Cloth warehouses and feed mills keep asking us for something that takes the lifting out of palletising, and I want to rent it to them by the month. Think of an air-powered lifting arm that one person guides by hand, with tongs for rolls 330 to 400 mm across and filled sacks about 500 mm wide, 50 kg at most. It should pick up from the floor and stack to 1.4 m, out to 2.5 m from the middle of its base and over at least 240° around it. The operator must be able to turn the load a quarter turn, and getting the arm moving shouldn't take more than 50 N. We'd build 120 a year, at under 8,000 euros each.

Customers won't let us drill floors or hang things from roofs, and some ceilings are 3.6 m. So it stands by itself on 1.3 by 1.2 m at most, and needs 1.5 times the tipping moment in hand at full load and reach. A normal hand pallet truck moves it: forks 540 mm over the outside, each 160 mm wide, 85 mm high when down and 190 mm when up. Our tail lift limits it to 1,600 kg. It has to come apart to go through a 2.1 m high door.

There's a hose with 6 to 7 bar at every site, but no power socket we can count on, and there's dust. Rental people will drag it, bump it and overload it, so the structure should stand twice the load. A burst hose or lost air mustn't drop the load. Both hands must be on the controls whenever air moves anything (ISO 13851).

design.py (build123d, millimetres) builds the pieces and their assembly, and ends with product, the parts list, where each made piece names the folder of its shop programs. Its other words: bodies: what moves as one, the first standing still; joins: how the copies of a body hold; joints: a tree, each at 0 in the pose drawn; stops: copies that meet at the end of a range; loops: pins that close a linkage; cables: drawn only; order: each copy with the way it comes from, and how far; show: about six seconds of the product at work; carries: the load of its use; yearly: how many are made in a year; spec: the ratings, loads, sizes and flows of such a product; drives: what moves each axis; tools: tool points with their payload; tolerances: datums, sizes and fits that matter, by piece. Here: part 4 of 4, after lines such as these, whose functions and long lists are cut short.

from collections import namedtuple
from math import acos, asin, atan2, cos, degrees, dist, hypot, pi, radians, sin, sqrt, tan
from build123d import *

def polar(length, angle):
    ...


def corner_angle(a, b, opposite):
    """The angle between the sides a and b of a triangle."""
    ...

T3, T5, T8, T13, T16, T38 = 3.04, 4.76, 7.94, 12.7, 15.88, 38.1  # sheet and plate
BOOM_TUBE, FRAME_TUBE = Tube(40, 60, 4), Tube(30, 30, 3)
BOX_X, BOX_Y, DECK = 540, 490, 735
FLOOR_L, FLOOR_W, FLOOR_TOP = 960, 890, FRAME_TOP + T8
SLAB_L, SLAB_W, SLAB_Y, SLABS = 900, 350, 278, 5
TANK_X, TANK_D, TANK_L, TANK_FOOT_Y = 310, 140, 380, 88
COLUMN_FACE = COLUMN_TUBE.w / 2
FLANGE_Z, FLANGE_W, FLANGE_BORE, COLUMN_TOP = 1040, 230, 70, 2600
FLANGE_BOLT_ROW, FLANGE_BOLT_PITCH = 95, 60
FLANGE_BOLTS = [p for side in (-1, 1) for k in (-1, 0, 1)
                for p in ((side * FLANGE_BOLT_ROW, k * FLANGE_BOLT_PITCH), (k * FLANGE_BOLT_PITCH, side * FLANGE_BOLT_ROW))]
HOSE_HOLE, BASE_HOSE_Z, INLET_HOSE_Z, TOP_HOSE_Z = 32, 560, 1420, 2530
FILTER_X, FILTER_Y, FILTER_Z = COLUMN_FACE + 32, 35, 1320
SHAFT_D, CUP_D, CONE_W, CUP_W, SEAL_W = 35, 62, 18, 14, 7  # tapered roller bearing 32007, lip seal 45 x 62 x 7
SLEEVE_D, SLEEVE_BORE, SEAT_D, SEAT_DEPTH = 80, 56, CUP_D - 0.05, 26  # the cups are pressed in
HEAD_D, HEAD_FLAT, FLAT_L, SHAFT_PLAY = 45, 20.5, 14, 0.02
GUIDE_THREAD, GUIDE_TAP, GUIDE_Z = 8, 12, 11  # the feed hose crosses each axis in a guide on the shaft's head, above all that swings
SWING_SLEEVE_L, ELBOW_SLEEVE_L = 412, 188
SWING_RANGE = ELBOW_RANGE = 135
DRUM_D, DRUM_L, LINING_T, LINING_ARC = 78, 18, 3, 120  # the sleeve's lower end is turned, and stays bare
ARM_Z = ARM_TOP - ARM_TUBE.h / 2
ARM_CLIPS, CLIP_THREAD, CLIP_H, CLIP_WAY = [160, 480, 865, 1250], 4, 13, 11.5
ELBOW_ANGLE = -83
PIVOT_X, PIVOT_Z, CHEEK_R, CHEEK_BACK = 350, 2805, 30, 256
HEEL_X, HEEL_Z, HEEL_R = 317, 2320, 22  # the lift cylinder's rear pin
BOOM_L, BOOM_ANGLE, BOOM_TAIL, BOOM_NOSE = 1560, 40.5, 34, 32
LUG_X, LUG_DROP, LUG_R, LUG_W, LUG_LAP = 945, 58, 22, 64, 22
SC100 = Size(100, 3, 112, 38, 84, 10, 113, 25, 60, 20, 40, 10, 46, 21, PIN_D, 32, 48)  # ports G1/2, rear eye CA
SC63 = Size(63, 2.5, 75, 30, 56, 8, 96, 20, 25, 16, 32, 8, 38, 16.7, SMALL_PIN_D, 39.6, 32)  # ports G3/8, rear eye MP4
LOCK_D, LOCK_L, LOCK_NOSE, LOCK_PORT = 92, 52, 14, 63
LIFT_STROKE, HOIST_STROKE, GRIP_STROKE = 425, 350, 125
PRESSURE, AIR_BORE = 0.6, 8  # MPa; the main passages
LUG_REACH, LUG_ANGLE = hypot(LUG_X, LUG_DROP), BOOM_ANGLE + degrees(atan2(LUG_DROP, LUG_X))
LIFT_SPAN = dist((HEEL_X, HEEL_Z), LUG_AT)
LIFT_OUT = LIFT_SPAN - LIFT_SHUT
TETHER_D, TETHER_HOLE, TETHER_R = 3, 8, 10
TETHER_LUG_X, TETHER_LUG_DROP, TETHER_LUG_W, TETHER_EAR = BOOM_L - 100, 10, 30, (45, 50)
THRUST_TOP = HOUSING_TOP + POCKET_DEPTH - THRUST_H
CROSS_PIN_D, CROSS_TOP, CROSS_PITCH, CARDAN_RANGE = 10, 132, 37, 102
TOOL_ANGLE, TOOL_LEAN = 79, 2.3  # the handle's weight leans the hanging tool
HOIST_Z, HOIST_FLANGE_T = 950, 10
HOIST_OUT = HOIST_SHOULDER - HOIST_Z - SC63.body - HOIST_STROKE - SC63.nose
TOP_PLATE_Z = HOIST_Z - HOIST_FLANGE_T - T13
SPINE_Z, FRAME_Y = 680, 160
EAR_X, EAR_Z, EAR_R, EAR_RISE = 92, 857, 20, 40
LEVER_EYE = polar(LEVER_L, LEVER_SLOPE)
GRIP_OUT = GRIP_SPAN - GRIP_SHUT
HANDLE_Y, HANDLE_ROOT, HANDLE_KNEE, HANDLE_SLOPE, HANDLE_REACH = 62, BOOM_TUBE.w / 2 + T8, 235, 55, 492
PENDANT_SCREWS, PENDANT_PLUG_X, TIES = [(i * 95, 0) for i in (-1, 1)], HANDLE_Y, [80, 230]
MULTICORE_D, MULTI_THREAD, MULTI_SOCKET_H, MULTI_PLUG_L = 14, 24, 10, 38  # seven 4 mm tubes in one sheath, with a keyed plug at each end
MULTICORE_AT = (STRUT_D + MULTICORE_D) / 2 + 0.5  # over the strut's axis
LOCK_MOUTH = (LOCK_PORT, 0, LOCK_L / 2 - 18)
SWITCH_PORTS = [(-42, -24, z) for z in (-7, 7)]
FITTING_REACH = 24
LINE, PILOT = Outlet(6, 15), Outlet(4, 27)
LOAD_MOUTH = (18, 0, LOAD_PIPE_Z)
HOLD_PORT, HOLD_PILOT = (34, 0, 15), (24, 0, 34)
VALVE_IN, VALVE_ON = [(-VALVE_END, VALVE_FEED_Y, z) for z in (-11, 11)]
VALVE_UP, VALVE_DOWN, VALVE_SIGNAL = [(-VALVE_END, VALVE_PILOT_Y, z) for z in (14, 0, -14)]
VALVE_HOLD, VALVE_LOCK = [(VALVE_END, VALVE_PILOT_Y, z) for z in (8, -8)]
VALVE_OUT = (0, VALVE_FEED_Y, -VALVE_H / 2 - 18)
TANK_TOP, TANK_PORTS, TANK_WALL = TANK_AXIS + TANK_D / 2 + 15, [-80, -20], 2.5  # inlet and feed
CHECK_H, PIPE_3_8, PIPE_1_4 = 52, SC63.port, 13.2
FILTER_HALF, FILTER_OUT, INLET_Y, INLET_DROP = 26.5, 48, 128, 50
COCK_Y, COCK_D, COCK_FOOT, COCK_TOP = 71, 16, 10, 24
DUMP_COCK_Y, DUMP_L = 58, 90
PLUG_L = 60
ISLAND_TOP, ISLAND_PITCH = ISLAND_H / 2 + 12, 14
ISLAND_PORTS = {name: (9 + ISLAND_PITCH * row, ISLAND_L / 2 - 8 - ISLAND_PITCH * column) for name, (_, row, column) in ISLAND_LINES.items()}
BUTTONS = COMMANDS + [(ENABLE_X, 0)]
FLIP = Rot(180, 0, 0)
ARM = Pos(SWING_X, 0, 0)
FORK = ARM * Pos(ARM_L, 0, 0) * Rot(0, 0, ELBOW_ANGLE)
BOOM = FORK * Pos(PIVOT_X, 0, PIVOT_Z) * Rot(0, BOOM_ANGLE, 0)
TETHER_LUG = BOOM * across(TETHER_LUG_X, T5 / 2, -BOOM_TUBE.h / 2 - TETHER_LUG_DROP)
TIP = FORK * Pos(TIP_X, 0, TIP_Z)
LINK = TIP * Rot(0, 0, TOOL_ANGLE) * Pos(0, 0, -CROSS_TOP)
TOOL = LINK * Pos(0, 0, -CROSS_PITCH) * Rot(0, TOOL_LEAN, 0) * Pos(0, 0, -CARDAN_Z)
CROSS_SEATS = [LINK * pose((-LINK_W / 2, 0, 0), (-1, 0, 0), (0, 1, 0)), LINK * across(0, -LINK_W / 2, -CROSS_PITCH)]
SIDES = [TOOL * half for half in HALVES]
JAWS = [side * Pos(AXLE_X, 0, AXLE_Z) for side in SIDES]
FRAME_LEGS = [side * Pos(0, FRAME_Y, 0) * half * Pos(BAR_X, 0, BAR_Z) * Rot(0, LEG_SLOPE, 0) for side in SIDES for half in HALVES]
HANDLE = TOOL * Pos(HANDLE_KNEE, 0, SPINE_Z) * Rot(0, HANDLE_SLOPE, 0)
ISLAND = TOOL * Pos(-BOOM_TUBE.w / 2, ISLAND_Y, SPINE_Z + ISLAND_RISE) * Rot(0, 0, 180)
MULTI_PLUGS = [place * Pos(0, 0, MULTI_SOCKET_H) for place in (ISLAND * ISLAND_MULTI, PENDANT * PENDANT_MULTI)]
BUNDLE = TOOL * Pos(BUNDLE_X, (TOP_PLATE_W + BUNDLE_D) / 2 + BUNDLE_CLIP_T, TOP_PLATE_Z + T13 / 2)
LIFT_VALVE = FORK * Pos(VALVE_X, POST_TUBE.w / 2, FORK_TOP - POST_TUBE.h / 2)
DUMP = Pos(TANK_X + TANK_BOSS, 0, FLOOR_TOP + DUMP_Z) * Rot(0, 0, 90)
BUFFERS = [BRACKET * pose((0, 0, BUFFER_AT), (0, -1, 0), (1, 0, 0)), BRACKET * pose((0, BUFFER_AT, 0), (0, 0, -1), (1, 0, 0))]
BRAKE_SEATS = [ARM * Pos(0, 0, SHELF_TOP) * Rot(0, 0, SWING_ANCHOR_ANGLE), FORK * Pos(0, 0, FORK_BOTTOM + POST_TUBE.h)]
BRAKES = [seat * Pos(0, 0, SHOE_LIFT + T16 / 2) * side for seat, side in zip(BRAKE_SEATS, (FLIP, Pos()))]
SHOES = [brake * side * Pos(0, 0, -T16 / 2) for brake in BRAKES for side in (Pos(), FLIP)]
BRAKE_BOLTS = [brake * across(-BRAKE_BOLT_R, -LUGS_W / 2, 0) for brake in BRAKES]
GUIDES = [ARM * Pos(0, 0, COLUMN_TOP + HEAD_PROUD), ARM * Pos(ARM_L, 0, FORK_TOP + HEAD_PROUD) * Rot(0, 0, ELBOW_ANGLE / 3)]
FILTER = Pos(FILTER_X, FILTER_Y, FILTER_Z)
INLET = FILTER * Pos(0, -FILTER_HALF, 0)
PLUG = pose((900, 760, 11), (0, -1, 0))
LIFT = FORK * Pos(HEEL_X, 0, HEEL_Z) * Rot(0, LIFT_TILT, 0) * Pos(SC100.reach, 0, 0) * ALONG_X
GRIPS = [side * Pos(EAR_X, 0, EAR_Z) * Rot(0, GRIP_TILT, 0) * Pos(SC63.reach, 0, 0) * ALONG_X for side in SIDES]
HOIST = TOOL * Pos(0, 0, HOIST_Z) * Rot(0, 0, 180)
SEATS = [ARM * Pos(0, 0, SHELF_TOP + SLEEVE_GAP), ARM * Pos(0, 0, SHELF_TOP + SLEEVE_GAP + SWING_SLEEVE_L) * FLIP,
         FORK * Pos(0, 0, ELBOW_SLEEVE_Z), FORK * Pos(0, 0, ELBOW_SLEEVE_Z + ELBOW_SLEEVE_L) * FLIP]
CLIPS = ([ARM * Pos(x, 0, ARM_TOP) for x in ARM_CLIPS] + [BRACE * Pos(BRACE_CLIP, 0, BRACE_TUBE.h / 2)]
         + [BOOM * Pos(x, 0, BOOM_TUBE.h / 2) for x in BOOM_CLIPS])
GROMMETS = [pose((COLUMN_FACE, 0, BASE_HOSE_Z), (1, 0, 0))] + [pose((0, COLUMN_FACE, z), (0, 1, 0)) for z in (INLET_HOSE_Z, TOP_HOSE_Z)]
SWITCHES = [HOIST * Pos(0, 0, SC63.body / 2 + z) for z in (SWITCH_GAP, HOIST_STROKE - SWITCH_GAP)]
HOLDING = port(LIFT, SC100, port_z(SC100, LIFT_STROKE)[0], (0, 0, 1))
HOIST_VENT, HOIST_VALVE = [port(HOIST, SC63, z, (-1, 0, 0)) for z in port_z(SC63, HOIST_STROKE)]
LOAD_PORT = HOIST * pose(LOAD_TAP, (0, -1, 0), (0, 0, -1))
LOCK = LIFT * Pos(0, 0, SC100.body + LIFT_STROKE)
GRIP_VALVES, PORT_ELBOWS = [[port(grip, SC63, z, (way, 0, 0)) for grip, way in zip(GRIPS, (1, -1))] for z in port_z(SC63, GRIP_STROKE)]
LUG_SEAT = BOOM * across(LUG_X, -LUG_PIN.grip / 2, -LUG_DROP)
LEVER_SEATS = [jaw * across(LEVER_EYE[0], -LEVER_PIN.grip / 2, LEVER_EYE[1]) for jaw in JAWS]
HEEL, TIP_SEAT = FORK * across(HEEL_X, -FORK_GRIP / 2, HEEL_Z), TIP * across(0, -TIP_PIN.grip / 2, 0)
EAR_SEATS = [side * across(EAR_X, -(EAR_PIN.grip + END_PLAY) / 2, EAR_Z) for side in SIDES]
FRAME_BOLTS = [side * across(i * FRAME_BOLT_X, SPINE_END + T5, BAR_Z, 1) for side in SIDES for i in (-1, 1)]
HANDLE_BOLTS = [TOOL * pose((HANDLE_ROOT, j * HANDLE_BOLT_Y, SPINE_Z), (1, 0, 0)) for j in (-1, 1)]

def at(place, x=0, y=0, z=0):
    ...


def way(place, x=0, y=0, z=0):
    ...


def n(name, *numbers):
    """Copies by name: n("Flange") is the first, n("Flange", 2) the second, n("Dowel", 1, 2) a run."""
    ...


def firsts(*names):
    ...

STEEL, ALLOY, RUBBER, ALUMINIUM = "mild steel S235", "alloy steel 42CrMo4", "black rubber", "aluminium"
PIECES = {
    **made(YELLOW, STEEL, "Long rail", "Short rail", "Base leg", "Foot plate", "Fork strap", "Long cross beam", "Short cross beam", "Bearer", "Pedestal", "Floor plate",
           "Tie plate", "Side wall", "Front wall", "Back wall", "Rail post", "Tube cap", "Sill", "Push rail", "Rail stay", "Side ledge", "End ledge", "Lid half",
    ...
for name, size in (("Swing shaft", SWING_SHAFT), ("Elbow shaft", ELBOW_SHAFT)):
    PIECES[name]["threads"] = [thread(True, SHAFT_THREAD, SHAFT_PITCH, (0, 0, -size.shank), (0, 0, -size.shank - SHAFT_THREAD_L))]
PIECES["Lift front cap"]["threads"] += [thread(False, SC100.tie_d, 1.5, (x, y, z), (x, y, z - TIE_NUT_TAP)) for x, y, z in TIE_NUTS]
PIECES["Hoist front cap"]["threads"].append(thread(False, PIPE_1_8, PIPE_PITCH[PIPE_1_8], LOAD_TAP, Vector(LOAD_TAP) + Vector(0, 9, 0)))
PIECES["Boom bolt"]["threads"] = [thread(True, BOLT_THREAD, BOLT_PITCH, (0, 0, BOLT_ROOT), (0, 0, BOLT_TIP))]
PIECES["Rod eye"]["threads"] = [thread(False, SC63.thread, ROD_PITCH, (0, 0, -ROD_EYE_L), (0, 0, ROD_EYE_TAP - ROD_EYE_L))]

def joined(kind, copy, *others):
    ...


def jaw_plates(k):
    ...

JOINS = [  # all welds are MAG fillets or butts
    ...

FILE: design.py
    *joined("weld", "Head post-1", "Top plate-1", "Spine-1", *n("Head ear", 1, 2), *n("Head web", 1, 2)),
    *joined("weld", "Spine-1", *n("Head web", 1, 2), *n("Spine end", 1, 2), *n("Spine sleeve", 1, 2)),
    *[join for k in (1, 2) for join in joined("weld", f"Tong frame-{k}", *n("Frame sleeve", 2 * k - 1, 2 * k))],
    *[join for k in (1, 2) for join in joined("press", f"Tong frame-{k}", *n("Leg plug", 2 * k - 1, 2 * k))],
    *[join for k in (1, 2) for part in ("Jaw tie", "Jaw blade") for join in joined("weld", f"{part}-{k}", *jaw_plates(k))],
    *[[plate, f"Jaw bush-{4 * k - 4 + bush}", "press"] for k in (1, 2) for plate, bush in zip(jaw_plates(k), (1, 3, 2, 4))],
    *[join for k in (1, 2) for join in joined("weld", f"Handle strut-{k}", "Handle plate-1", "Handlebar-1", "Pendant plate-1")],
    *joined("tie", "Handle strut-2", *n("Cable tie", 1, 2)), *joined("press", "Handlebar-1", *n("Grip plug", 1, 2)),
]

BODIES = {
    "base": n("Pedestal"),
    "valve lever": n("Inlet valve lever"),
    "dump lever": n("Dump valve lever"),
    "inner arm": firsts("Swing sleeve", "Elbow sleeve", "Arm tube", "Truss chord", "Truss riser", "Truss tail", "Truss strut")
    + n("Bearing cup", 1, 4) + n("Lip seal", 1, 4) + n("Grease nipple", 1, 2) + n("Hose clip", 1, 4) + n("Clip screw", 1, 4),
    "outer arm": firsts("Upper eye", "Lower eye", "Upper fork tube", "Lower fork tube", "Stop pin", "Stop sleeve", "Upright", "Fork brace", "Elbow shaft",
                        "Elbow set screw with thread lock", "Heel pin", "Pin washer", "E-clip", "Boom cheek", "Far boom cheek", "Boom bolt", "Washer M12", "Lift valve")
    + n("Tube cap", 3, 4) + n("Bearing cone", 3, 4) + n("Hose clip", 5) + n("Clip screw", 5) + n("Lock nut M12", 13)
    + [f"{name}-2" for name in ("Cone ring", "Washer M24", "Shaft nut", "Hose guide", "Brake anchor", "Brake bolt", "Brake spring", "Brake washer", "Brake nut")]
    + n("Brake shoe", 3, 4) + n("Brake lining", 3, 4)
    + [copy for name in ("Bolt sleeve", "Heel cheek", "Heel spacer", "Heel bolt", "Lock nut M10", "Valve screw") for copy in n(name, 1, 2)],
    "boom": firsts("Boom tube", "Boom hub", "Tether lug", "Lug pin", "Lift rod end ball", "Tip pin") + n("Pin washer", 2) + n("E-clip", 2, 3) + n("Boom bush", 1, 2)
    + n("Rod lug", 1, 2) + n("Ball spacer", 1, 2) + n("Hose clip", 6, 9) + n("Clip screw", 6, 9),
    "lift barrel": firsts("Lift barrel", "Lift rear cap", "Lift front cap", "Lift rod lock", "Holding valve", "Silencer") + n("Rod lock screw", 1, 4),
    "lift rod": firsts("Lift rod", "Lift rod nut", "Lift rod end"),
    "hanger": firsts("Hanger", "Hanger bush", "Swivel housing", "Spindle bush", "Thrust bearing housing washer") + n("Swivel screw with thread lock", 1, 6),
    "spindle": firsts("Swivel spindle", "Thrust bearing shaft washer"),
    "cross link": n("Cross link") + n("Cross pin", 1, 2) + n("Cross pin clip", 1, 2),
    "hoist rod": firsts("Rod eye", "Rod nut", "Eye pin", "Hoist rod"),
    "tongs": firsts("Hoist barrel", "Hoist rear cap", "Hoist front cap", "Hoist holding valve", "Hoist silencer", "Load port union", "Top plate", "Head post", "Spine",
                    "Valve island", "Bundle clip", "Handle plate", "Handlebar", "Pendant plate", "Pendant", "Stop button")
    + [copy for name in ("Hoist end switch", "Head ear", "Head web", "Spine end", "Tong frame", "Island screw", "Jaw axle", "Ear pin", "Handle strut", "Grip plug",
                         "Handle bolt", "Spine sleeve", "Pendant screw", "Multi-tube plug", "Cable tie") for copy in n(name, 1, 2)]
    + [copy for name in ("Hoist screw with thread lock", "Leg plug", "Frame bolt", "Frame sleeve") for copy in n(name, 1, 4)]
    + n("Lock nut M8", 1, 6) + n("Push button", 1, len(BUTTONS)) + n("Pin washer", 3, 6) + n("E-clip", 4, 9) + n("Bracket screw", 3),
}
for k in (1, 2):
    BODIES[f"jaw {k}"] = (jaw_plates(k) + [f"{name}-{k}" for name in ("Jaw tie", "Jaw blade", "Lever pin", "Grip rod end ball")]
                          + n("Jaw bush", 4 * k - 3, 4 * k) + n("E-clip", 9 + k))
    BODIES[f"grip barrel {k}"] = [f"{name}-{k}" for name in ("Grip barrel", "Grip rear cap", "Grip front cap", "Grip holding valve", "Port elbow")]
    BODIES[f"grip rod {k}"] = n("Grip rod", k) + n("Grip rod end", k) + n("Rod nut", k + 1)


def boom_turn(stroke):
    """How far the boom rises when the lift cylinder goes out by a stroke."""
    heel = dist((HEEL_X, HEEL_Z), (PIVOT_X, PIVOT_Z))
    return round(corner_angle(heel, LUG_REACH, LIFT_SPAN + stroke) - corner_angle(heel, LUG_REACH, LIFT_SPAN), 2)


LIFT_RANGE, GRIP_RANGE = [round(-LIFT_OUT, 2), round(LIFT_STROKE - LIFT_OUT, 2)], [round(-GRIP_OUT, 2), round(GRIP_STROKE - GRIP_OUT, 2)]
HOIST_RANGE = [round(HOIST_OUT - HOIST_STROKE, 2), round(HOIST_OUT, 2)]
TURN_RANGE = {"swing": [-SWING_RANGE, SWING_RANGE], "elbow": [-ELBOW_RANGE - ELBOW_ANGLE, ELBOW_RANGE - ELBOW_ANGLE]}
WORLD, UP, DOWN, SIDEWAYS, TOOL_UP = Pos(), [0, 0, 1], [0, 0, -1], way(FORK, y=-1), way(TOOL, z=1)


def joint(name, kind, on, moves, point, axis, limits=None, **more):
    return {"name": name, "type": kind, "on": on, "moves": moves, "at": point, "axis": axis, **({"range": limits} if limits else {}), **more}


# The tool hangs plumb from its three pins. Their ranges are where metal meets.
JOINTS = [
    joint("swing", "hinge", "base", "inner arm", at(ARM, z=ARM_Z), UP, TURN_RANGE["swing"], holds_by=firsts("Brake lining", "Swing sleeve")),
    joint("elbow", "hinge", "inner arm", "outer arm", at(FORK, z=ARM_Z), UP, TURN_RANGE["elbow"], holds_by=["Brake lining-3", "Elbow sleeve-1"]),
    joint("lift heel", "hinge", "outer arm", "lift barrel", at(FORK, HEEL_X, 0, HEEL_Z), SIDEWAYS),
    joint("lift", "slide", "lift barrel", "lift rod", at(LIFT, z=SC100.body + LIFT_STROKE), way(LIFT, z=1), LIFT_RANGE),
    joint("boom", "hinge", "outer arm", "boom", at(BOOM), SIDEWAYS),
    joint("hang", "hinge", "boom", "hanger", at(TIP), way(FORK, y=1), [-66, 72], holds_by="hand"),
    joint("tool turn", "hinge", "hanger", "spindle", at(TIP, z=-THRUST_TOP), UP, holds_by="hand"),
    joint("upper cardan", "hinge", "spindle", "cross link", at(LINK), way(LINK, x=1), [-CARDAN_RANGE, CARDAN_RANGE], holds_by="hand"),
    joint("lower cardan", "hinge", "cross link", "hoist rod", at(LINK, z=-CROSS_PITCH), way(LINK, y=1), [-CARDAN_RANGE - TOOL_LEAN, CARDAN_RANGE - TOOL_LEAN], holds_by="hand"),
    joint("hoist", "slide", "hoist rod", "tongs", at(HOIST, z=SC63.body + HOIST_STROKE), TOOL_UP, HOIST_RANGE),
    joint("air cock", "hinge", "base", "valve lever", at(INLET, y=-COCK_Y), UP, [0, 90], holds_by=firsts("Inlet valve", "Inlet valve lever")),
    joint("dump cock", "hinge", "base", "dump lever", at(DUMP, y=-DUMP_COCK_Y), UP, [0, 90], holds_by=firsts("Dump valve", "Dump valve lever")),
]
for k, side, jaw, grip in zip((1, 2), SIDES, JAWS, GRIPS):
    JOINTS += [joint(f"grip heel {k}", "hinge", "tongs", f"grip barrel {k}", at(side, EAR_X, 0, EAR_Z), way(side, y=1)),
               joint(f"grip {k}", "slide", f"grip barrel {k}", f"grip rod {k}", at(grip, z=SC63.body + GRIP_STROKE), way(grip, z=1), GRIP_RANGE),
               joint(f"jaw {k}", "hinge", "tongs", f"jaw {k}", at(jaw), way(side, y=1))]


def stroke_stops(name, title, k, limits):
    return [{"joint": name, "at": end, "between": [f"{title} rod-{k}", f"{title} {cap} cap-{k}"]} for end, cap in zip(limits, ("rear", "front"))]


STOPS = [*[{"joint": "swing", "at": end, "between": ["Arm tube-1", buffer]} for end, buffer in zip(TURN_RANGE["swing"], n("Swing buffer", 1, 2))],
         *[{"joint": "elbow", "at": end, "between": ["Stop sleeve-1", "Arm tube-1"]} for end in TURN_RANGE["elbow"]],
         *stroke_stops("lift", "Lift", 1, LIFT_RANGE), *stroke_stops("hoist", "Hoist", 1, HOIST_RANGE[::-1]),
         *stroke_stops("grip 1", "Grip", 1, GRIP_RANGE), *stroke_stops("grip 2", "Grip", 2, GRIP_RANGE)]


def force(size, pulling=False):
    return round(PRESSURE * pi / 4 * (size.bore ** 2 - pulling * size.rod ** 2))


# With the loaded tool hanging plumb, the lift needs 4000 N at most and the hoist 860 N. The throttles set the speeds.
# The boom stands on the lift cylinder's rod lock. Hoist and jaws are held by the air that a check valve, screwed into each port, traps.
DRIVES = [{"joint": "lift", "by": ["Lift barrel-1", "Lift rod-1"], "rated": force(SC100), "peak": force(SC100), "speed": 85, "brake": True},
          {"joint": "hoist", "by": ["Hoist rod-1", "Hoist barrel-1"], "rated": force(SC63, True), "peak": force(SC63, True), "speed": 150},
          *[{"joint": f"grip {k}", "by": [f"Grip barrel-{k}", f"Grip rod-{k}"], "rated": force(SC63), "peak": force(SC63), "speed": 100} for k in (1, 2)]]


def via(body, place, *points):
    """Points of a hose on one body: (x, y, z), with its heading after it where that is set."""
    return [[body, at(place, *p[:3]), way(place, *p[3:]) if p[3:] else None] for p in points]


def socket(body, place, point, heading):
    return via(body, place, (*point, *heading))


def hose(d, finish, *runs):
    """Where no heading is set, the hose runs evenly between its neighbours."""
    points = [list(point) for run in runs for point in run]
    for before, point, after in zip(points, points[1:], points[2:]):
        here = Vector(point[1])
        point[2] = point[2] or [round(v, 4) for v in ((here - Vector(before[1])).normalized() + (Vector(after[1]) - here).normalized()).normalized()]
    return {"d": d, "finish": finish, "through": points}


def clipped(body, clips, y, d, heading=1):
    return [point for clip in clips[::heading] for x in (-14, 14)[::heading] for point in via(body, clip, (x, y, d / 2 + 0.6, heading, 0, 0))]


def through_wall(place, x, y, heading):
    """Straight through a grommet: outward for +1."""
    return via("base", place, *[(x, y, z, 0, 0, heading) for z in (-12, 6)[::heading]])


def over_axis(before, after, guide):
    return via(before, guide, (-10, 0, GUIDE_Z, 1, 0, 0)) + via(after, guide, (10, 0, GUIDE_Z, 1, 0, 0))


def u_turn(radius, x):
    """Half round, from above into the holding valve."""
    return via("lift barrel", HOLDING, *[(x + polar(radius, a)[0], (a + 90) / 30, HOLD_PORT[2] + radius + polar(radius, a)[1], polar(1, a - 90)[0], 0, polar(1, a - 90)[1])
                                         for a in (90, 45, 0, -45, -90)])


def fork_to_tool(d, y, arch, lane):
    """Up the brace at y, in an arch over the boom's pivot, along the boom, and down in a loop round the hoist."""
    return (clipped("outer arm", CLIPS[4:5], y, d) + via("outer arm", FORK, (175, arch, 2850), (275, arch, 2915)) + via("boom", BOOM, (-22, arch, 78))
            + clipped("boom", CLIPS[5:], y, d) + via("boom", BOOM, (BOOM_L - 95, lane - 30, 32 + lane))
            + via("boom", TIP, (-52, lane - 62, 10), (-98, lane - 55, -175))
            + via("tongs", TOOL, (lane - 75, 75, 1470), (lane - 90, -10, 1375 + lane), (-45, lane - 120, 1325 + lane), (55, lane - 150, 1285 + lane)))


# Round the feed hose in the clip on the top plate, in degrees
LANES = {"foot switch out": 19, "boom up": 57, "boom down": 95, "signal": 133, "top switch in": 171, "top switch out": 209, "hoist pilot": 247, "hoist": 294,
         "foot switch in": 341}


def to_island(line, *points, straight=150):
    """By way of the points, straight down behind the hoist, through the clip, and on to its port."""
    x, y = polar(7.1, LANES[line]) if line in LANES else (0, 0)
    return via("tongs", TOOL, *points) + via("tongs", BUNDLE, *[(x, y, z, *DOWN) for z in (straight, -10)]) + island_port(line)


def island_port(line):
    return via("tongs", ISLAND, *[(*ISLAND_PORTS[line], ISLAND_TOP + z, *DOWN) for z in (8, -6)])


def mouth(body, place, point, heading, leaves=1):
    """A hose's end, 6 deep in a socket that opens toward the heading; it leaves there (1) or arrives (-1)."""
    return via(body, place, *[(*(Vector(point) + out * Vector(heading)), *(leaves * Vector(heading))) for out in (-6, 4)[::leaves]])


def outlet(body, place, which, leaves=1):
    return mouth(body, place, (FITTING_REACH, 0, which.z), (1, 0, 0), leaves)


def switch_port(k, side):
    return mouth("tongs", SWITCHES[k], SWITCH_PORTS[side], (0, -1, 0))


def floor_port(x, z, heading):
    return via("base", WORLD, *[(x, 0, FLOOR_TOP + z + out, 0, 0, heading) for out in (-6, 25)[::heading]])


BLUE = "#27375f plastic"
# Air: one supply, shop air at 0.6 to 0.7 MPa, about 40 normal litres a cycle. There is no electric circuit. Routes inside the base and column
#   supply: inlet valve > filter regulator, 0.6 MPa > check valve > reservoir > lift valve (10 mm) > valve island (8 mm)
#     If it fails, the reservoir's air sets the load down. For service, the dump valve vents and drains all that follows the check valve, and the gauge shows it;
#     the rod lock has a manual release, and so has each holding valve: it vents its own cylinder to the open, which also frees what the jaws have caught.
#   pendant: island > stop button > buttons > two-hand block > island, in the seven tubes of the multi-core. A command passes only if it comes within 0.5 s of the
#     enabling button, and only while both are held; both must be let go before the next. Every valve springs back when its pilot ends.
#   grip and release: a closed-centre 5/3 valve feeds both cylinders (6 mm), so the jaws stand still wherever a button is let go. Their holding valves keep the load;
#     only pressure on the front ports opens these (4 mm).
#   hoist up: a 3/2 valve fills the rod side through its holding valve (6 mm). Hoist down pilots that open (4 mm). At rest a regulator keeps the hose at 0.05 MPa.
#   load: the end switches stop the piston short of the caps, so the hoist's pressure p weighs what hangs: 0.13 MPa empty, 0.30 with 50 kg, 0.05 when set down.
#     It reaches the island in a 4 mm steel pipe that lies against the barrel. Should that break, the valve in its union keeps the air in, and p reads 0.
#       hoist up     is cut by the foot switch, or over 0.4 MPa (77 kg in the jaws)
#       hoist down   is cut by the top switch
#       boom up      is cut by the top switch, or over 0.4 MPa
#       boom down    is cut under 0.08 MPa
#       release      passes only from 0.03 to 0.08 MPa with the top switch free: the tool itself must rest, whatever the load weighs
#     With the tool hanging at the foot switch, a boom button first lets the hoist down off it, so that p is true.
#   boom: springs lock the lift cylinder's rod, so the boom stays put when a load is taken up, set down or lost. Meanwhile the island's relay sends 1.25 p + 0.04 MPa
#     (4 mm) to the regulator in the lift valve, which balances the boom for what hangs within a second (10 mm). Boom up or down (4 mm each) switches the cylinder from
#     the regulator to feed or exhaust, through a throttle each, and frees the rod (6 mm). Under 0.08 MPa in the cylinder's hose, as after a burst, a torn signal tube
#     or a broken pipe, the guard valve keeps the rod locked and shuts the holding valve (4 mm).
#   stop: vents all pilots. The rod lock bites, hoist and jaws halt on their holding valves, and the jaws keep their load.
# Pipe threads are sealed with rings or tape, and the tether ends in crimped eyes, which aren't drawn
CABLES = [
    hose(12, RUBBER, socket("base", INLET, (0, -INLET_Y, 6 - INLET_DROP), DOWN),
         via("base", WORLD, (112, -120, 1170), (200, -105, 1070), (430, -20, 950), (760, 200, 790), (880, 430, 420), (900, 560, 70)),
         socket("base", PLUG, (0, 0, PLUG_L - 6), DOWN)),
    hose(10, BLUE, socket("base", FILTER, (0, FILTER_OUT - 6, 0), (0, 1, 0)), via("base", WORLD, (FILTER_X - 8, 135, FILTER_Z + 25), (35, 148, INLET_HOSE_Z - 12)),
         through_wall(GROMMETS[1], 0, 0, -1), via("base", WORLD, *[(0, -18, z, *DOWN) for z in (INLET_HOSE_Z - 90, FLANGE_Z, BASE_HOSE_Z + 80)]),
         via("base", WORLD, *[(COLUMN_FACE + out, -6, BASE_HOSE_Z, 1, 0, 0) for out in (-12, 6)], (178, -3, BASE_HOSE_Z + 16, 1, 0, 0)),
         floor_port(TANK_X + TANK_PORTS[0], TANK_TOP + CHECK_H, -1)),
    hose(10, RUBBER, floor_port(TANK_X + TANK_PORTS[1], TANK_TOP, 1), via("base", WORLD, (255, 14, 570), (172, 18, 588)),
         via("base", WORLD, *[(COLUMN_FACE + out, 6, BASE_HOSE_Z, -1, 0, 0) for out in (6, -12)], *[(10, 4, z, *UP) for z in (BASE_HOSE_Z + 56, FLANGE_Z, TOP_HOSE_Z - 62)]),
         through_wall(GROMMETS[2], 0, 0, 1), via("base", WORLD, (22, 133, 2574), (77, 66, 2629)), over_axis("base", "inner arm", GUIDES[0]),
         via("inner arm", ARM, (66, 0, 2623, 1, 0, 0), (92, -2, 2613, 1, -0.15, -0.85), (106, -6, 2588, 0.18, -0.15, -1), (119, -10, 2564, 1, -0.15, -0.95)),
         clipped("inner arm", CLIPS[:4], -CLIP_WAY, 10),
         via("inner arm", ARM, (1351, 8, 2633)), over_axis("inner arm", "outer arm", GUIDES[1]), via("outer arm", FORK, (55, 50, 2612)),
         mouth("outer arm", LIFT_VALVE, VALVE_IN, (-1, 0, 0), -1)),
    hose(10, RUBBER, mouth("outer arm", LIFT_VALVE, VALVE_OUT, DOWN), via("outer arm", FORK, (240, 41, 2490), (320, 39, 2485)), u_turn(37, 44),
         socket("lift barrel", HOLDING, (HOLD_PORT[0] - 6, 0, HOLD_PORT[2]), (-1, 0, 0))),
    hose(8, RUBBER, mouth("outer arm", LIFT_VALVE, VALVE_ON, (-1, 0, 0)), via("outer arm", FORK, (86, 38, 2603), (49, 8, 2645)), fork_to_tool(8, -CLIP_WAY, -CLIP_WAY, -6),
         to_island("feed", (91, -50, 1250), (42, 40, 1199))),
    hose(4, RUBBER, mouth("outer arm", LIFT_VALVE, VALVE_UP, (-1, 0, 0)), via("outer arm", FORK, (108, 62, 2616), (62, 30, 2664)), fork_to_tool(4, CLIP_WAY - 4.4, 1, 3),
         to_island("boom up", (101, -50, 1252), (56, 43, 1204))),
    hose(4, RUBBER, mouth("outer arm", LIFT_VALVE, VALVE_DOWN, (-1, 0, 0)), via("outer arm", FORK, (102, 67, 2608), (60, 38, 2664)), fork_to_tool(4, CLIP_WAY, 7, 9),
         to_island("boom down", (109, -46, 1258), (52, 54, 1214))),
    hose(4, RUBBER, mouth("outer arm", LIFT_VALVE, VALVE_SIGNAL, (-1, 0, 0)), via("outer arm", FORK, (96, 72, 2600), (58, 46, 2664)), fork_to_tool(4, CLIP_WAY + 4.4, 13, 15),
         to_island("signal", (112, -42, 1272), (42, 64, 1228))),
    hose(4, RUBBER, mouth("outer arm", LIFT_VALVE, VALVE_HOLD, (1, 0, 0)), via("outer arm", FORK, (300, 62, 2560), (335, 50, 2500)),
         via("lift barrel", HOLDING, (40, 21, 82, 1, -0.15, 0), (64, 12, 56, 0, -0.4, -1)), mouth("lift barrel", HOLDING, HOLD_PILOT, (1, 0, 0), -1)),
    hose(6, RUBBER, mouth("outer arm", LIFT_VALVE, VALVE_LOCK, (1, 0, 0)), via("outer arm", FORK, (292, 70, 2540), (296, 74, 2410)),
         via("lift barrel", LIFT, (LOCK_PORT, 0, 40, 0, 0, 1), (LOCK_PORT - 6, 0, LIFT_STROKE / 2, 0, 0, 1)), mouth("lift barrel", LOCK, LOCK_MOUTH, DOWN, -1)),
    hose(TETHER_D, RUBBER, socket("boom", TETHER_LUG, (0, 0, 0), UP), via("boom", TETHER_LUG, (6, -8, 20)), via("boom", TIP, (-90, -38, -175)),
         via("tongs", TOOL, (-76, 72, 1468), (-84, -10, 1350), (-44, -112, 1308), (52, -142, 1268), (88, -50, 1236), (60, 34, 1160),
             (TETHER_EAR[0] + 4, TETHER_EAR[1], 1040, *DOWN), (*TETHER_EAR, TOP_PLATE_Z + T13 + 4, *DOWN), (*TETHER_EAR, TOP_PLATE_Z, *DOWN))),
    hose(6, BLUE, outlet("tongs", HOIST_VALVE, LINE), to_island("hoist", (92, -69, 1399), (145, -65, 1346), (121, -19, 1270), (58, 21, 1180), straight=130)),
    hose(4, BLUE, outlet("tongs", HOIST_VALVE, PILOT), to_island("hoist pilot", (92, -76, 1403), (150, -71, 1345), (128, -17, 1276), (48, 35, 1226))),
    hose(4, "stainless steel", mouth("tongs", LOAD_PORT, LOAD_MOUTH, (1, 0, 0)),
         via("tongs", TOOL, *[(-15, 33, HOIST_Z + z, *DOWN) for z in (HOIST_STROKE, 90)], (-22, 48, HOIST_Z + 35, *DOWN), (-22, 48, TOP_PLATE_Z - 10, *DOWN)), island_port("load")),
    hose(4, BLUE, switch_port(1, 1), to_island("top switch in", (25, 61, 1315), straight=300)),
    hose(4, BLUE, switch_port(1, 0), to_island("top switch out", (28, 52, 1303), straight=300)),
    hose(4, BLUE, switch_port(0, 0), to_island("foot switch in", (37, 48, 986), straight=12)),
    hose(4, BLUE, switch_port(0, 1), to_island("foot switch out", (39, 55, 992), straight=12)),
    hose(6, RUBBER, outlet("grip barrel 1", GRIP_VALVES[0], LINE), via("tongs", TOOL, (130, 85, 860), (0, 98, 830)), island_port("shut 1")),
    hose(6, RUBBER, outlet("grip barrel 1", PORT_ELBOWS[0], LINE), via("tongs", TOOL, (255, 87, 765), (30, 96, 806)), island_port("open 1")),
    hose(6, RUBBER, outlet("grip barrel 2", GRIP_VALVES[1], LINE), via("tongs", TOOL, (-125, 81, 849)), island_port("shut 2")),
    hose(6, RUBBER, outlet("grip barrel 2", PORT_ELBOWS[1], LINE), via("tongs", TOOL, (-260, 73, 765), (-120, 88, 791)), island_port("open 2")),
    *[hose(4, RUBBER, outlet(f"grip barrel {k}", valve, PILOT), via(f"grip barrel {k}", grip, (side * 62, SC63.cap / 2 + PILOT.z, (SC63.body + GRIP_STROKE) / 2)),
           outlet(f"grip barrel {k}", elbow, PILOT, -1)) for k, side, grip, valve, elbow in zip((1, 2), (1, -1), GRIPS, GRIP_VALVES, PORT_ELBOWS)],

    hose(MULTICORE_D, RUBBER, mouth("tongs", MULTI_PLUGS[0], (0, 0, MULTI_PLUG_L), UP), via("tongs", TOOL, (6, 120, 829), (151, 86, 748), (255, 67, 729)),
         via("tongs", HANDLE, *[(x, HANDLE_Y, MULTICORE_AT, 1, 0, 0) for x in (TIES[0] - 5, TIES[1] + 10)]), mouth("tongs", MULTI_PLUGS[1], (0, 0, MULTI_PLUG_L), UP, -1)),
]


def put(copies, source=UP, distance=300, **more):
    return {"put": [copies] if isinstance(copies, str) else copies, "from": list(source), "travel": distance, **more}


def each(copies, source=UP, distance=300):
    return [put(copy, source, distance) for copy in copies]


def axial(copies, places, distance=100, side=1):
    """Each copy comes in along the Z axis of its place."""
    return [put(copy, way(place, z=side), distance) for copy, place in zip(copies, places)]


def group(name, *steps):
    return {"group": name, "steps": list(steps)}


def bearing_set(k, seat):
    return axial([n("Bearing cup", k) + n("Bearing cone", k), f"Lip seal-{k}"], [seat, seat], side=-1)


def cylinder(title, k, place, *fittings):
    parts = [f"{title} {part}" for part in ("barrel", "rear cap", "front cap", "rod lock", "rod")]
    return [put([f"{part}-{k}" for part in parts if part in PIECES]), put(list(fittings), way(place, y=1), 60)]


def rod_end(title, k, nut, place):
    return axial([nut, n(f"{title} rod end", k) + n(f"{title} rod end ball", k)], [place, place])


def jaw_steps(k, side):
    along, back, bushes = way(side, y=1), way(side, y=-1), 4 * k - 3
    finger_1, finger_2, lever_1, lever_2 = jaw_plates(k)
    return [group(f"jaw {k}", put(f"Jaw tie-{k}"), *each([lever_1, finger_1], back), *each([lever_2, finger_2], along), put(f"Jaw blade-{k}", way(side, x=-1)),
                  put(n("Jaw bush", bushes, bushes + 1), back, 30), put(n("Jaw bush", bushes + 2, bushes + 3), along, 30)),
            put(f"@jaw {k}", DOWN, 500), put(f"Jaw axle-{k}", way(side, y=1), 400), put(f"Pin washer-{2 * k + 1}", back, 30), put(f"Pin washer-{2 * k + 2}", along, 30),
            put(n("E-clip", 2 * k + 2, 2 * k + 3), way(side, x=-1), 40),
            group(f"grip cylinder {k}", *cylinder("Grip", k, GRIPS[k - 1], f"Grip holding valve-{k}", f"Port elbow-{k}"), *rod_end("Grip", k, f"Rod nut-{k + 1}", GRIPS[k - 1])),
            put(f"@grip cylinder {k}", way(side, x=1), 600), put(n("Ear pin", k) + n("Lever pin", k), back, 90), put(f"E-clip-{k + 7}", way(EAR_SEATS[k - 1], x=-1), 40),
            put(f"E-clip-{k + 9}", way(LEVER_SEATS[k - 1], x=-1), 40)]


def lined_shoe(k):
    return group(f"shoe {k}", put(f"Brake shoe-{k}"), put(f"Brake lining-{k}", way(SHOES[k - 1], y=-1), 30))


def brake_steps(k):
    bolt = BRAKE_BOLTS[k - 1]
    return [lined_shoe(2 * k - 1), lined_shoe(2 * k),
            group(f"brake {k}", put(f"@shoe {2 * k - 1}"), put(f"@shoe {2 * k}", way(BRAKES[k - 1], z=1), 30), put(f"Brake bolt-{k}", way(bolt, z=1), 100),
                  *each([f"Brake {part}-{k}" for part in ("spring", "washer", "nut")], way(bolt, z=-1), 70)), put(f"@brake {k}", DOWN, 40)]


def spacer_steps(plate, spacer, k, side):
    return [group(f"{plate} {k}", put(f"{plate}-{k}"), put(f"{spacer}-{k}", [-v for v in side], 30)), put(f"@{plate} {k}", side)]


def cross_pin_steps(k):
    return [put(f"Cross pin-{k}", way(CROSS_SEATS[k - 1], z=1), 50), put(f"Cross pin clip-{k}", way(CROSS_SEATS[k - 1], x=-1), 30)]


def flange_steps(name, lift):
    rows = [(i * FLANGE_BOLT_ROW, 0) for i in (-1, 1)] + [(0, j * FLANGE_BOLT_ROW) for j in (-1, 1)]
    return [{"put": [f"{name}-{k}" for k, (x, y) in enumerate(FLANGE_BOLTS, 1) if x * a + y * b == FLANGE_BOLT_ROW ** 2], "path": [[0, 0, lift], [8 * a, 8 * b, 20]]}
            for a, b in rows]


EAST, WEST, NORTH, SOUTH = [1, 0, 0], [-1, 0, 0], [0, 1, 0], [0, -1, 0]
FAR_SIDE, OUTWARD = way(FORK, y=1), way(FORK, x=1)
# Each weldment is finish-bored and painted before bought parts go into it, and the hoses are laid before the lids go on
ORDER = [
    # the base is welded and painted
    put("Long rail-1"), *each(["Short rail-1", "Short rail-2", "Long rail-2"]), put(n("Long cross beam", 1, 2) + n("Short cross beam", 1, 2)), put("Pedestal-1", UP, 400),
    put("Tie plate-1", DOWN), put(n("Base leg", 1, 4), DOWN), put(n("Foot plate", 1, 4), DOWN), put(n("Fork strap", 1, 8), DOWN), put(n("Bearer", 1, 4), DOWN),
    put("Floor plate-1", UP, 900),
    put(n("Rail post", 1, 2)), put("Sill-1", WEST), put("Back wall-1", WEST), put("Side wall-1", SOUTH), put("Side wall-2", NORTH), put("Front wall-1", EAST),
    put(n("Side ledge", 1, 2), UP, 400), put(n("End ledge", 1, 2), UP, 400), put("Push rail-1"), put("Rail stay-1"), put(n("Tube cap", 1, 2)), put("Flange-1"),
    *[put(f"Flange rib-{k + 1}", way(FLIP * Rot(0, 0, 45 + 90 * k), x=1), 150) for k in range(4)],
    # it is fitted out, ballasted and closed
    *[step for k in range(1, 5) for step in (group(f"foot {k}", put(f"Levelling foot-{k}"), put(f"Foot nut-{k}", UP, 80)), put(f"@foot {k}", DOWN, 100))],
    put("Grommet-1", EAST, 50), {"put": n("Air reservoir"), "path": [[-10, 0, 0], [0, 0, 500], [200, 0, 300]]}, put("Check valve-1", UP, 700), put(n("Unit screw with thread lock", 1, 4), UP, 800),
    put("Tank gauge-1", EAST, 80), put(firsts("Dump valve", "Dump valve lever"), EAST, 80),
    *[{"put": [f"Ballast slab-{k + 1}"], "path": [[0, 0, DECK - FLOOR_TOP + 20], [0, (-700, 700)[k % 2], 0]]} for k in range(2 * SLABS)],
    put(n("Washer M16", 1, 4), UP, 700), put(n("Ballast bolt", 1, 4), UP, 900), put(n("Lock nut M16", 1, 4), DOWN),
    put("Lid half-1", SOUTH, 600), put("Lid half-2", NORTH, 600), put(n("Lid screw", 1, 12), UP, 100), put(n("Dowel", 1, 2), UP, 60),
    group("column", put("Column-1"), put("Flange-2", DOWN), *[put(f"Flange rib-{k + 5}", way(Rot(0, 0, 45 + 90 * k), x=1), 150) for k in range(4)], put("Cap plate-1"),
          put("Hinge shelf-1", EAST), put(n("Shelf gusset", 1, 2), EAST), put("Brake anchor-1", UP, 40), put("Buffer bracket-1", EAST)),
    put("@column"), *flange_steps("Flange bolt", 55), *flange_steps("Lock nut M12", -19),
    put(n("Grommet", 2, 3), NORTH, 50),
    *[put(copies, way(place, z=1), 100) for k, place in enumerate(BUFFERS, 1)
      for copies in (n("Swing buffer plate", k) + n("Swing buffer", k), n("Unit screw with thread lock", 2 * k + 3, 2 * k + 4))],
    put("Filter regulator-1", EAST), put(n("Bracket screw", 1, 2), EAST, 100), put(firsts("Inlet valve", "Inlet valve lever"), SOUTH), put("Supply plug-1"),
    group("inner arm", put("Arm tube-1"), put("Truss strut-1", DOWN), put("Truss tail-1", DOWN), put("Truss riser-1", SOUTH), put("Truss chord-1", DOWN),
          put("Swing sleeve-1", WEST), put("Elbow sleeve-1", EAST), *[step for k, seat in enumerate(SEATS, 1) for step in bearing_set(k, seat)],
          put(n("Cone ring", 1, 2), DOWN, 50), *brake_steps(1), *brake_steps(2),
          put(n("Grease nipple", 1, 2), NORTH, 50), put(n("Hose clip", 1, 4), UP, 50), put(n("Clip screw", 1, 4), UP, 50)),
    put("@inner arm", way(BRAKE_SEATS[0], x=-1)), put("Swing shaft-1", UP, 550), *each(["Washer M24-1", "Shaft nut-1"], DOWN, 150), put("Swing set screw with thread lock-1", EAST, 60),
    group("outer arm", put("Upright-1"), put(n("Bolt sleeve", 1, 2), SIDEWAYS, 80), put("Tube cap-3", DOWN), put("Tube cap-4"),
          put(firsts("Upper fork tube", "Lower fork tube"), way(FORK, x=-1)), put(firsts("Upper eye", "Lower eye"), way(FORK, x=-1)), put("Stop pin-1", UP, 120),
          put("Brake anchor-2", UP, 40), put("Fork brace-1", SIDEWAYS), put("Boom cheek-1", SIDEWAYS), put("Far boom cheek-1", FAR_SIDE), put("Stop sleeve-1", DOWN, 50),
          *spacer_steps("Heel cheek", "Heel spacer", 1, SIDEWAYS), *spacer_steps("Heel cheek", "Heel spacer", 2, FAR_SIDE),
          put(n("Heel bolt", 1, 2), SIDEWAYS, 120), put(n("Lock nut M10", 1, 2), FAR_SIDE, 60), put("Lift valve-1", FAR_SIDE, 60), put(n("Valve screw", 1, 2), FAR_SIDE, 60),
          *axial(["Hose clip-5", "Clip screw-5"], [CLIPS[4]] * 2, 50)),
    put("@outer arm", OUTWARD), put("Elbow shaft-1", UP, 400), *each(["Washer M24-2", "Shaft nut-2"], DOWN, 100), put("Elbow set screw with thread lock-1", way(FORK, x=-1), 60),
    put(n("Hose guide", 1, 2), UP, 40),
    group("boom", put("Boom tube-1"), put("Boom hub-1", SIDEWAYS, 80), *spacer_steps("Rod lug", "Ball spacer", 1, SIDEWAYS), *spacer_steps("Rod lug", "Ball spacer", 2, FAR_SIDE),
          put("Tether lug-1", way(BOOM, z=-1), 40),
          put("Boom bush-1", SIDEWAYS, 40), put("Boom bush-2", FAR_SIDE, 40), put(n("Hose clip", 6, 9), way(BOOM, z=1), 50), put(n("Clip screw", 6, 9), way(BOOM, z=1), 50)),
    put("@boom", OUTWARD), put("Boom bolt-1", SIDEWAYS, 120), *each(["Washer M12-1", "Lock nut M12-13"], FAR_SIDE, 60),
    group("lift cylinder", *cylinder("Lift", 1, LIFT, "Holding valve-1", "Silencer-1"), put(n("Rod lock screw", 1, 4), way(LIFT, z=1), 40),
          *rod_end("Lift", 1, "Lift rod nut-1", LIFT)),
    put("@lift cylinder", DOWN, 600), put(firsts("Heel pin", "Lug pin"), SIDEWAYS, 120), put(n("Pin washer", 1, 2), FAR_SIDE, 30),
    put("E-clip-1", way(HEEL, x=-1), 40), put("E-clip-2", way(LUG_SEAT, x=-1), 40),
    group("tool", put("Spine-1"), put(n("Spine sleeve", 1, 2), way(TOOL, x=1), 60), put("Head post-1"), put("Top plate-1"),
          *[put(n("Head web", k) + n("Spine end", k), way(side, y=1)) for k, side in zip((1, 2), SIDES)],
          put("Head ear-1", way(TOOL, y=-1)), put("Head ear-2", way(TOOL, y=1)),
          *[step for k in (1, 2) for step in (group(f"frame {k}", put(f"Tong frame-{k}"), put(n("Frame sleeve", 2 * k - 1, 2 * k), way(TOOL, y=1), 50),
                                                    *[put(f"Leg plug-{j + 1}", way(FRAME_LEGS[j], x=1), 40) for j in (2 * k - 2, 2 * k - 1)]), put(f"@frame {k}", UP, 600))],
          *axial(n("Frame bolt", 1, 4), FRAME_BOLTS), *axial(n("Lock nut M8", 1, 4), FRAME_BOLTS, 30, -1),
          group("handle", put("Handle plate-1"), put(n("Handle strut", 1, 2), way(TOOL, x=1)), put("Handlebar-1", way(HANDLE, x=1)), put("Pendant plate-1", way(HANDLE, z=1)),
                put(n("Grip plug", 1, 2), way(HANDLE, x=1), 40), put(firsts("Pendant", "Stop button") + n("Push button", 1, len(BUTTONS)), way(HANDLE, z=1)),
                put(n("Pendant screw", 1, 2), way(HANDLE, z=1), 60)),
          put("@handle", way(TOOL, x=1), 600), *axial(n("Handle bolt", 1, 2), HANDLE_BOLTS), *axial(n("Lock nut M8", 5, 6), HANDLE_BOLTS, 60, -1),
          *[put(copies, way(TOOL, x=-1), 100) for copies in (n("Valve island"), n("Island screw", 1, 2))], *jaw_steps(1, SIDES[0]), *jaw_steps(2, SIDES[1]),
          *axial(n("Multi-tube plug", 1, 2), MULTI_PLUGS, 30), {"put": n("Cable tie", 1, 2), "in_place": "tied"},
          *each(["Bundle clip-1", "Bracket screw-3"], way(TOOL, y=1), 60),
          group("hoist", *cylinder("Hoist", 1, HOIST, "Hoist holding valve-1", "Hoist silencer-1"), put("Load port union-1", way(LOAD_PORT, z=1), 40),
                *each(firsts("Rod nut", "Rod eye"), TOOL_UP), put("Eye pin-1", way(TOOL, y=1), 40)),
          put("@hoist", TOOL_UP), put(n("Hoist screw with thread lock", 1, 4), TOOL_UP, 60), put(n("Hoist end switch", 1, 2), way(HOIST, x=-1), 40),
          group("swivel", put("Swivel housing-1"), put("Spindle bush-1"), put(firsts("Thrust bearing housing washer", "Thrust bearing shaft washer")), put("Swivel spindle-1"),
                put("Hanger-1"), put(n("Swivel screw with thread lock", 1, 6), UP, 100), put("Hanger bush-1", SIDEWAYS, 60),
                put("Cross link-1", DOWN, 60), *cross_pin_steps(1)), put("@swivel"), *cross_pin_steps(2)),
    put("@tool", DOWN, 100), put("Tip pin-1", SIDEWAYS, 80), put("E-clip-3", way(TIP_SEAT, x=-1), 40),
]

RAISED = 380
SHOW = [{"move": {"hoist": -90}, "seconds": 0.5},
        {"move": {"grip 1": 110, "grip 2": 110}, "seconds": 0.6},
        {"move": {"hoist": 130, "lift": RAISED, "hang": boom_turn(RAISED)}, "seconds": 1.3},
        {"move": {"swing": 50, "elbow": 120, "tool turn": 90}, "seconds": 1.5},
        {"move": {"hoist": -90, "lift": 0, "hang": 0}, "seconds": 1.1},
        {"move": {"grip 1": 0, "grip 2": 0}, "seconds": 0.5},
        {"move": {"hoist": 0, "swing": 0, "elbow": 0, "tool turn": 0}, "seconds": 1.1}]


PAYLOAD = 50
product = {
    "name": "Pneumatic folding-arm manipulator with roll tongs",
    "yearly": 120,
    "pieces": PIECES,
    "bodies": BODIES,
    "joins": JOINS,
    "joints": JOINTS,
    "stops": STOPS,
    "loops": [{"between": ["lift rod", "boom"], "type": "ball", "at": at(BOOM, LUG_X, 0, -LUG_DROP), "axis": SIDEWAYS},
              *[{"between": [f"grip rod {k}", f"jaw {k}"], "type": "ball", "at": at(jaw, LEVER_EYE[0], 0, LEVER_EYE[1]), "axis": way(jaw, y=1)} for k, jaw in zip((1, 2), JAWS)]],
    "drives": DRIVES,
    "tools": [{"on": "Spine-1", "at": at(TOOL, z=SPINE_Z - BOOM_TUBE.h / 2), "payload_kg": PAYLOAD}],
    "carries": [{"on": n("Jaw blade", 1, 2), "newtons": round(9.81 * PAYLOAD)}],
    "cables": CABLES,
    "order": ORDER,
    "show": SHOW,
    "spec": {"grams": 1260000,
             "size": [None, None, 2850],
             "flows": [{"of": "air", "bar": 10 * PRESSURE, "in": at(INLET, 0, -INLET_Y, 3 - INLET_DROP), "out": at(FILTER, y=FILTER_OUT - 3), "bore": 6,
                        "open": {"air cock": 0}, "shut": {"air cock": 90}},
                       {"of": "air", "bar": 10 * PRESSURE, "in": at(DUMP, y=30), "out": at(DUMP, y=3 - DUMP_L), "bore": 6, "open": {"dump cock": 90}, "shut": {"dump cock": 0}},
                       {"of": "air", "bar": 10 * PRESSURE, "in": at(HOLDING, HOLD_PORT[0] - 3, 0, HOLD_PORT[2]), "out": at(LIFT, z=SC100.cap_l + LIFT_OUT / 2), "bore": 6}]},
    "tolerances": {**{name: {"general": "ISO 2768-mK", "datums": [[0, (SEAT_D + SLEEVE_BORE) / 4, SEAT_DEPTH], [0, SEAT_D / 2, SEAT_DEPTH / 2]],
                             "features": [{"at": [0, SEAT_D / 2, z], "size": "JS7", "ra": 1.6} for z in (SEAT_DEPTH / 2, length - SEAT_DEPTH / 2)]
                             + [{"at": [0, DRUM_D / 2, DRUM_L / 2], "size": "h9", "ra": 1.6}]}
                      for name, length in (("Swing sleeve", SWING_SLEEVE_L), ("Elbow sleeve", ELBOW_SLEEVE_L))},
                   **{name: {"general": "ISO 2768-mK", "datums": [[0, (HEAD_D + SHAFT_D) / 4, 0], [0, (SHAFT_D - SHAFT_PLAY) / 2, -CONE_W / 2]],
                             "features": [{"at": [0, (SHAFT_D - SHAFT_PLAY) / 2, -CONE_W / 2], "size": "js6", "ra": 0.8}]} for name in ("Swing shaft", "Elbow shaft")}},
}
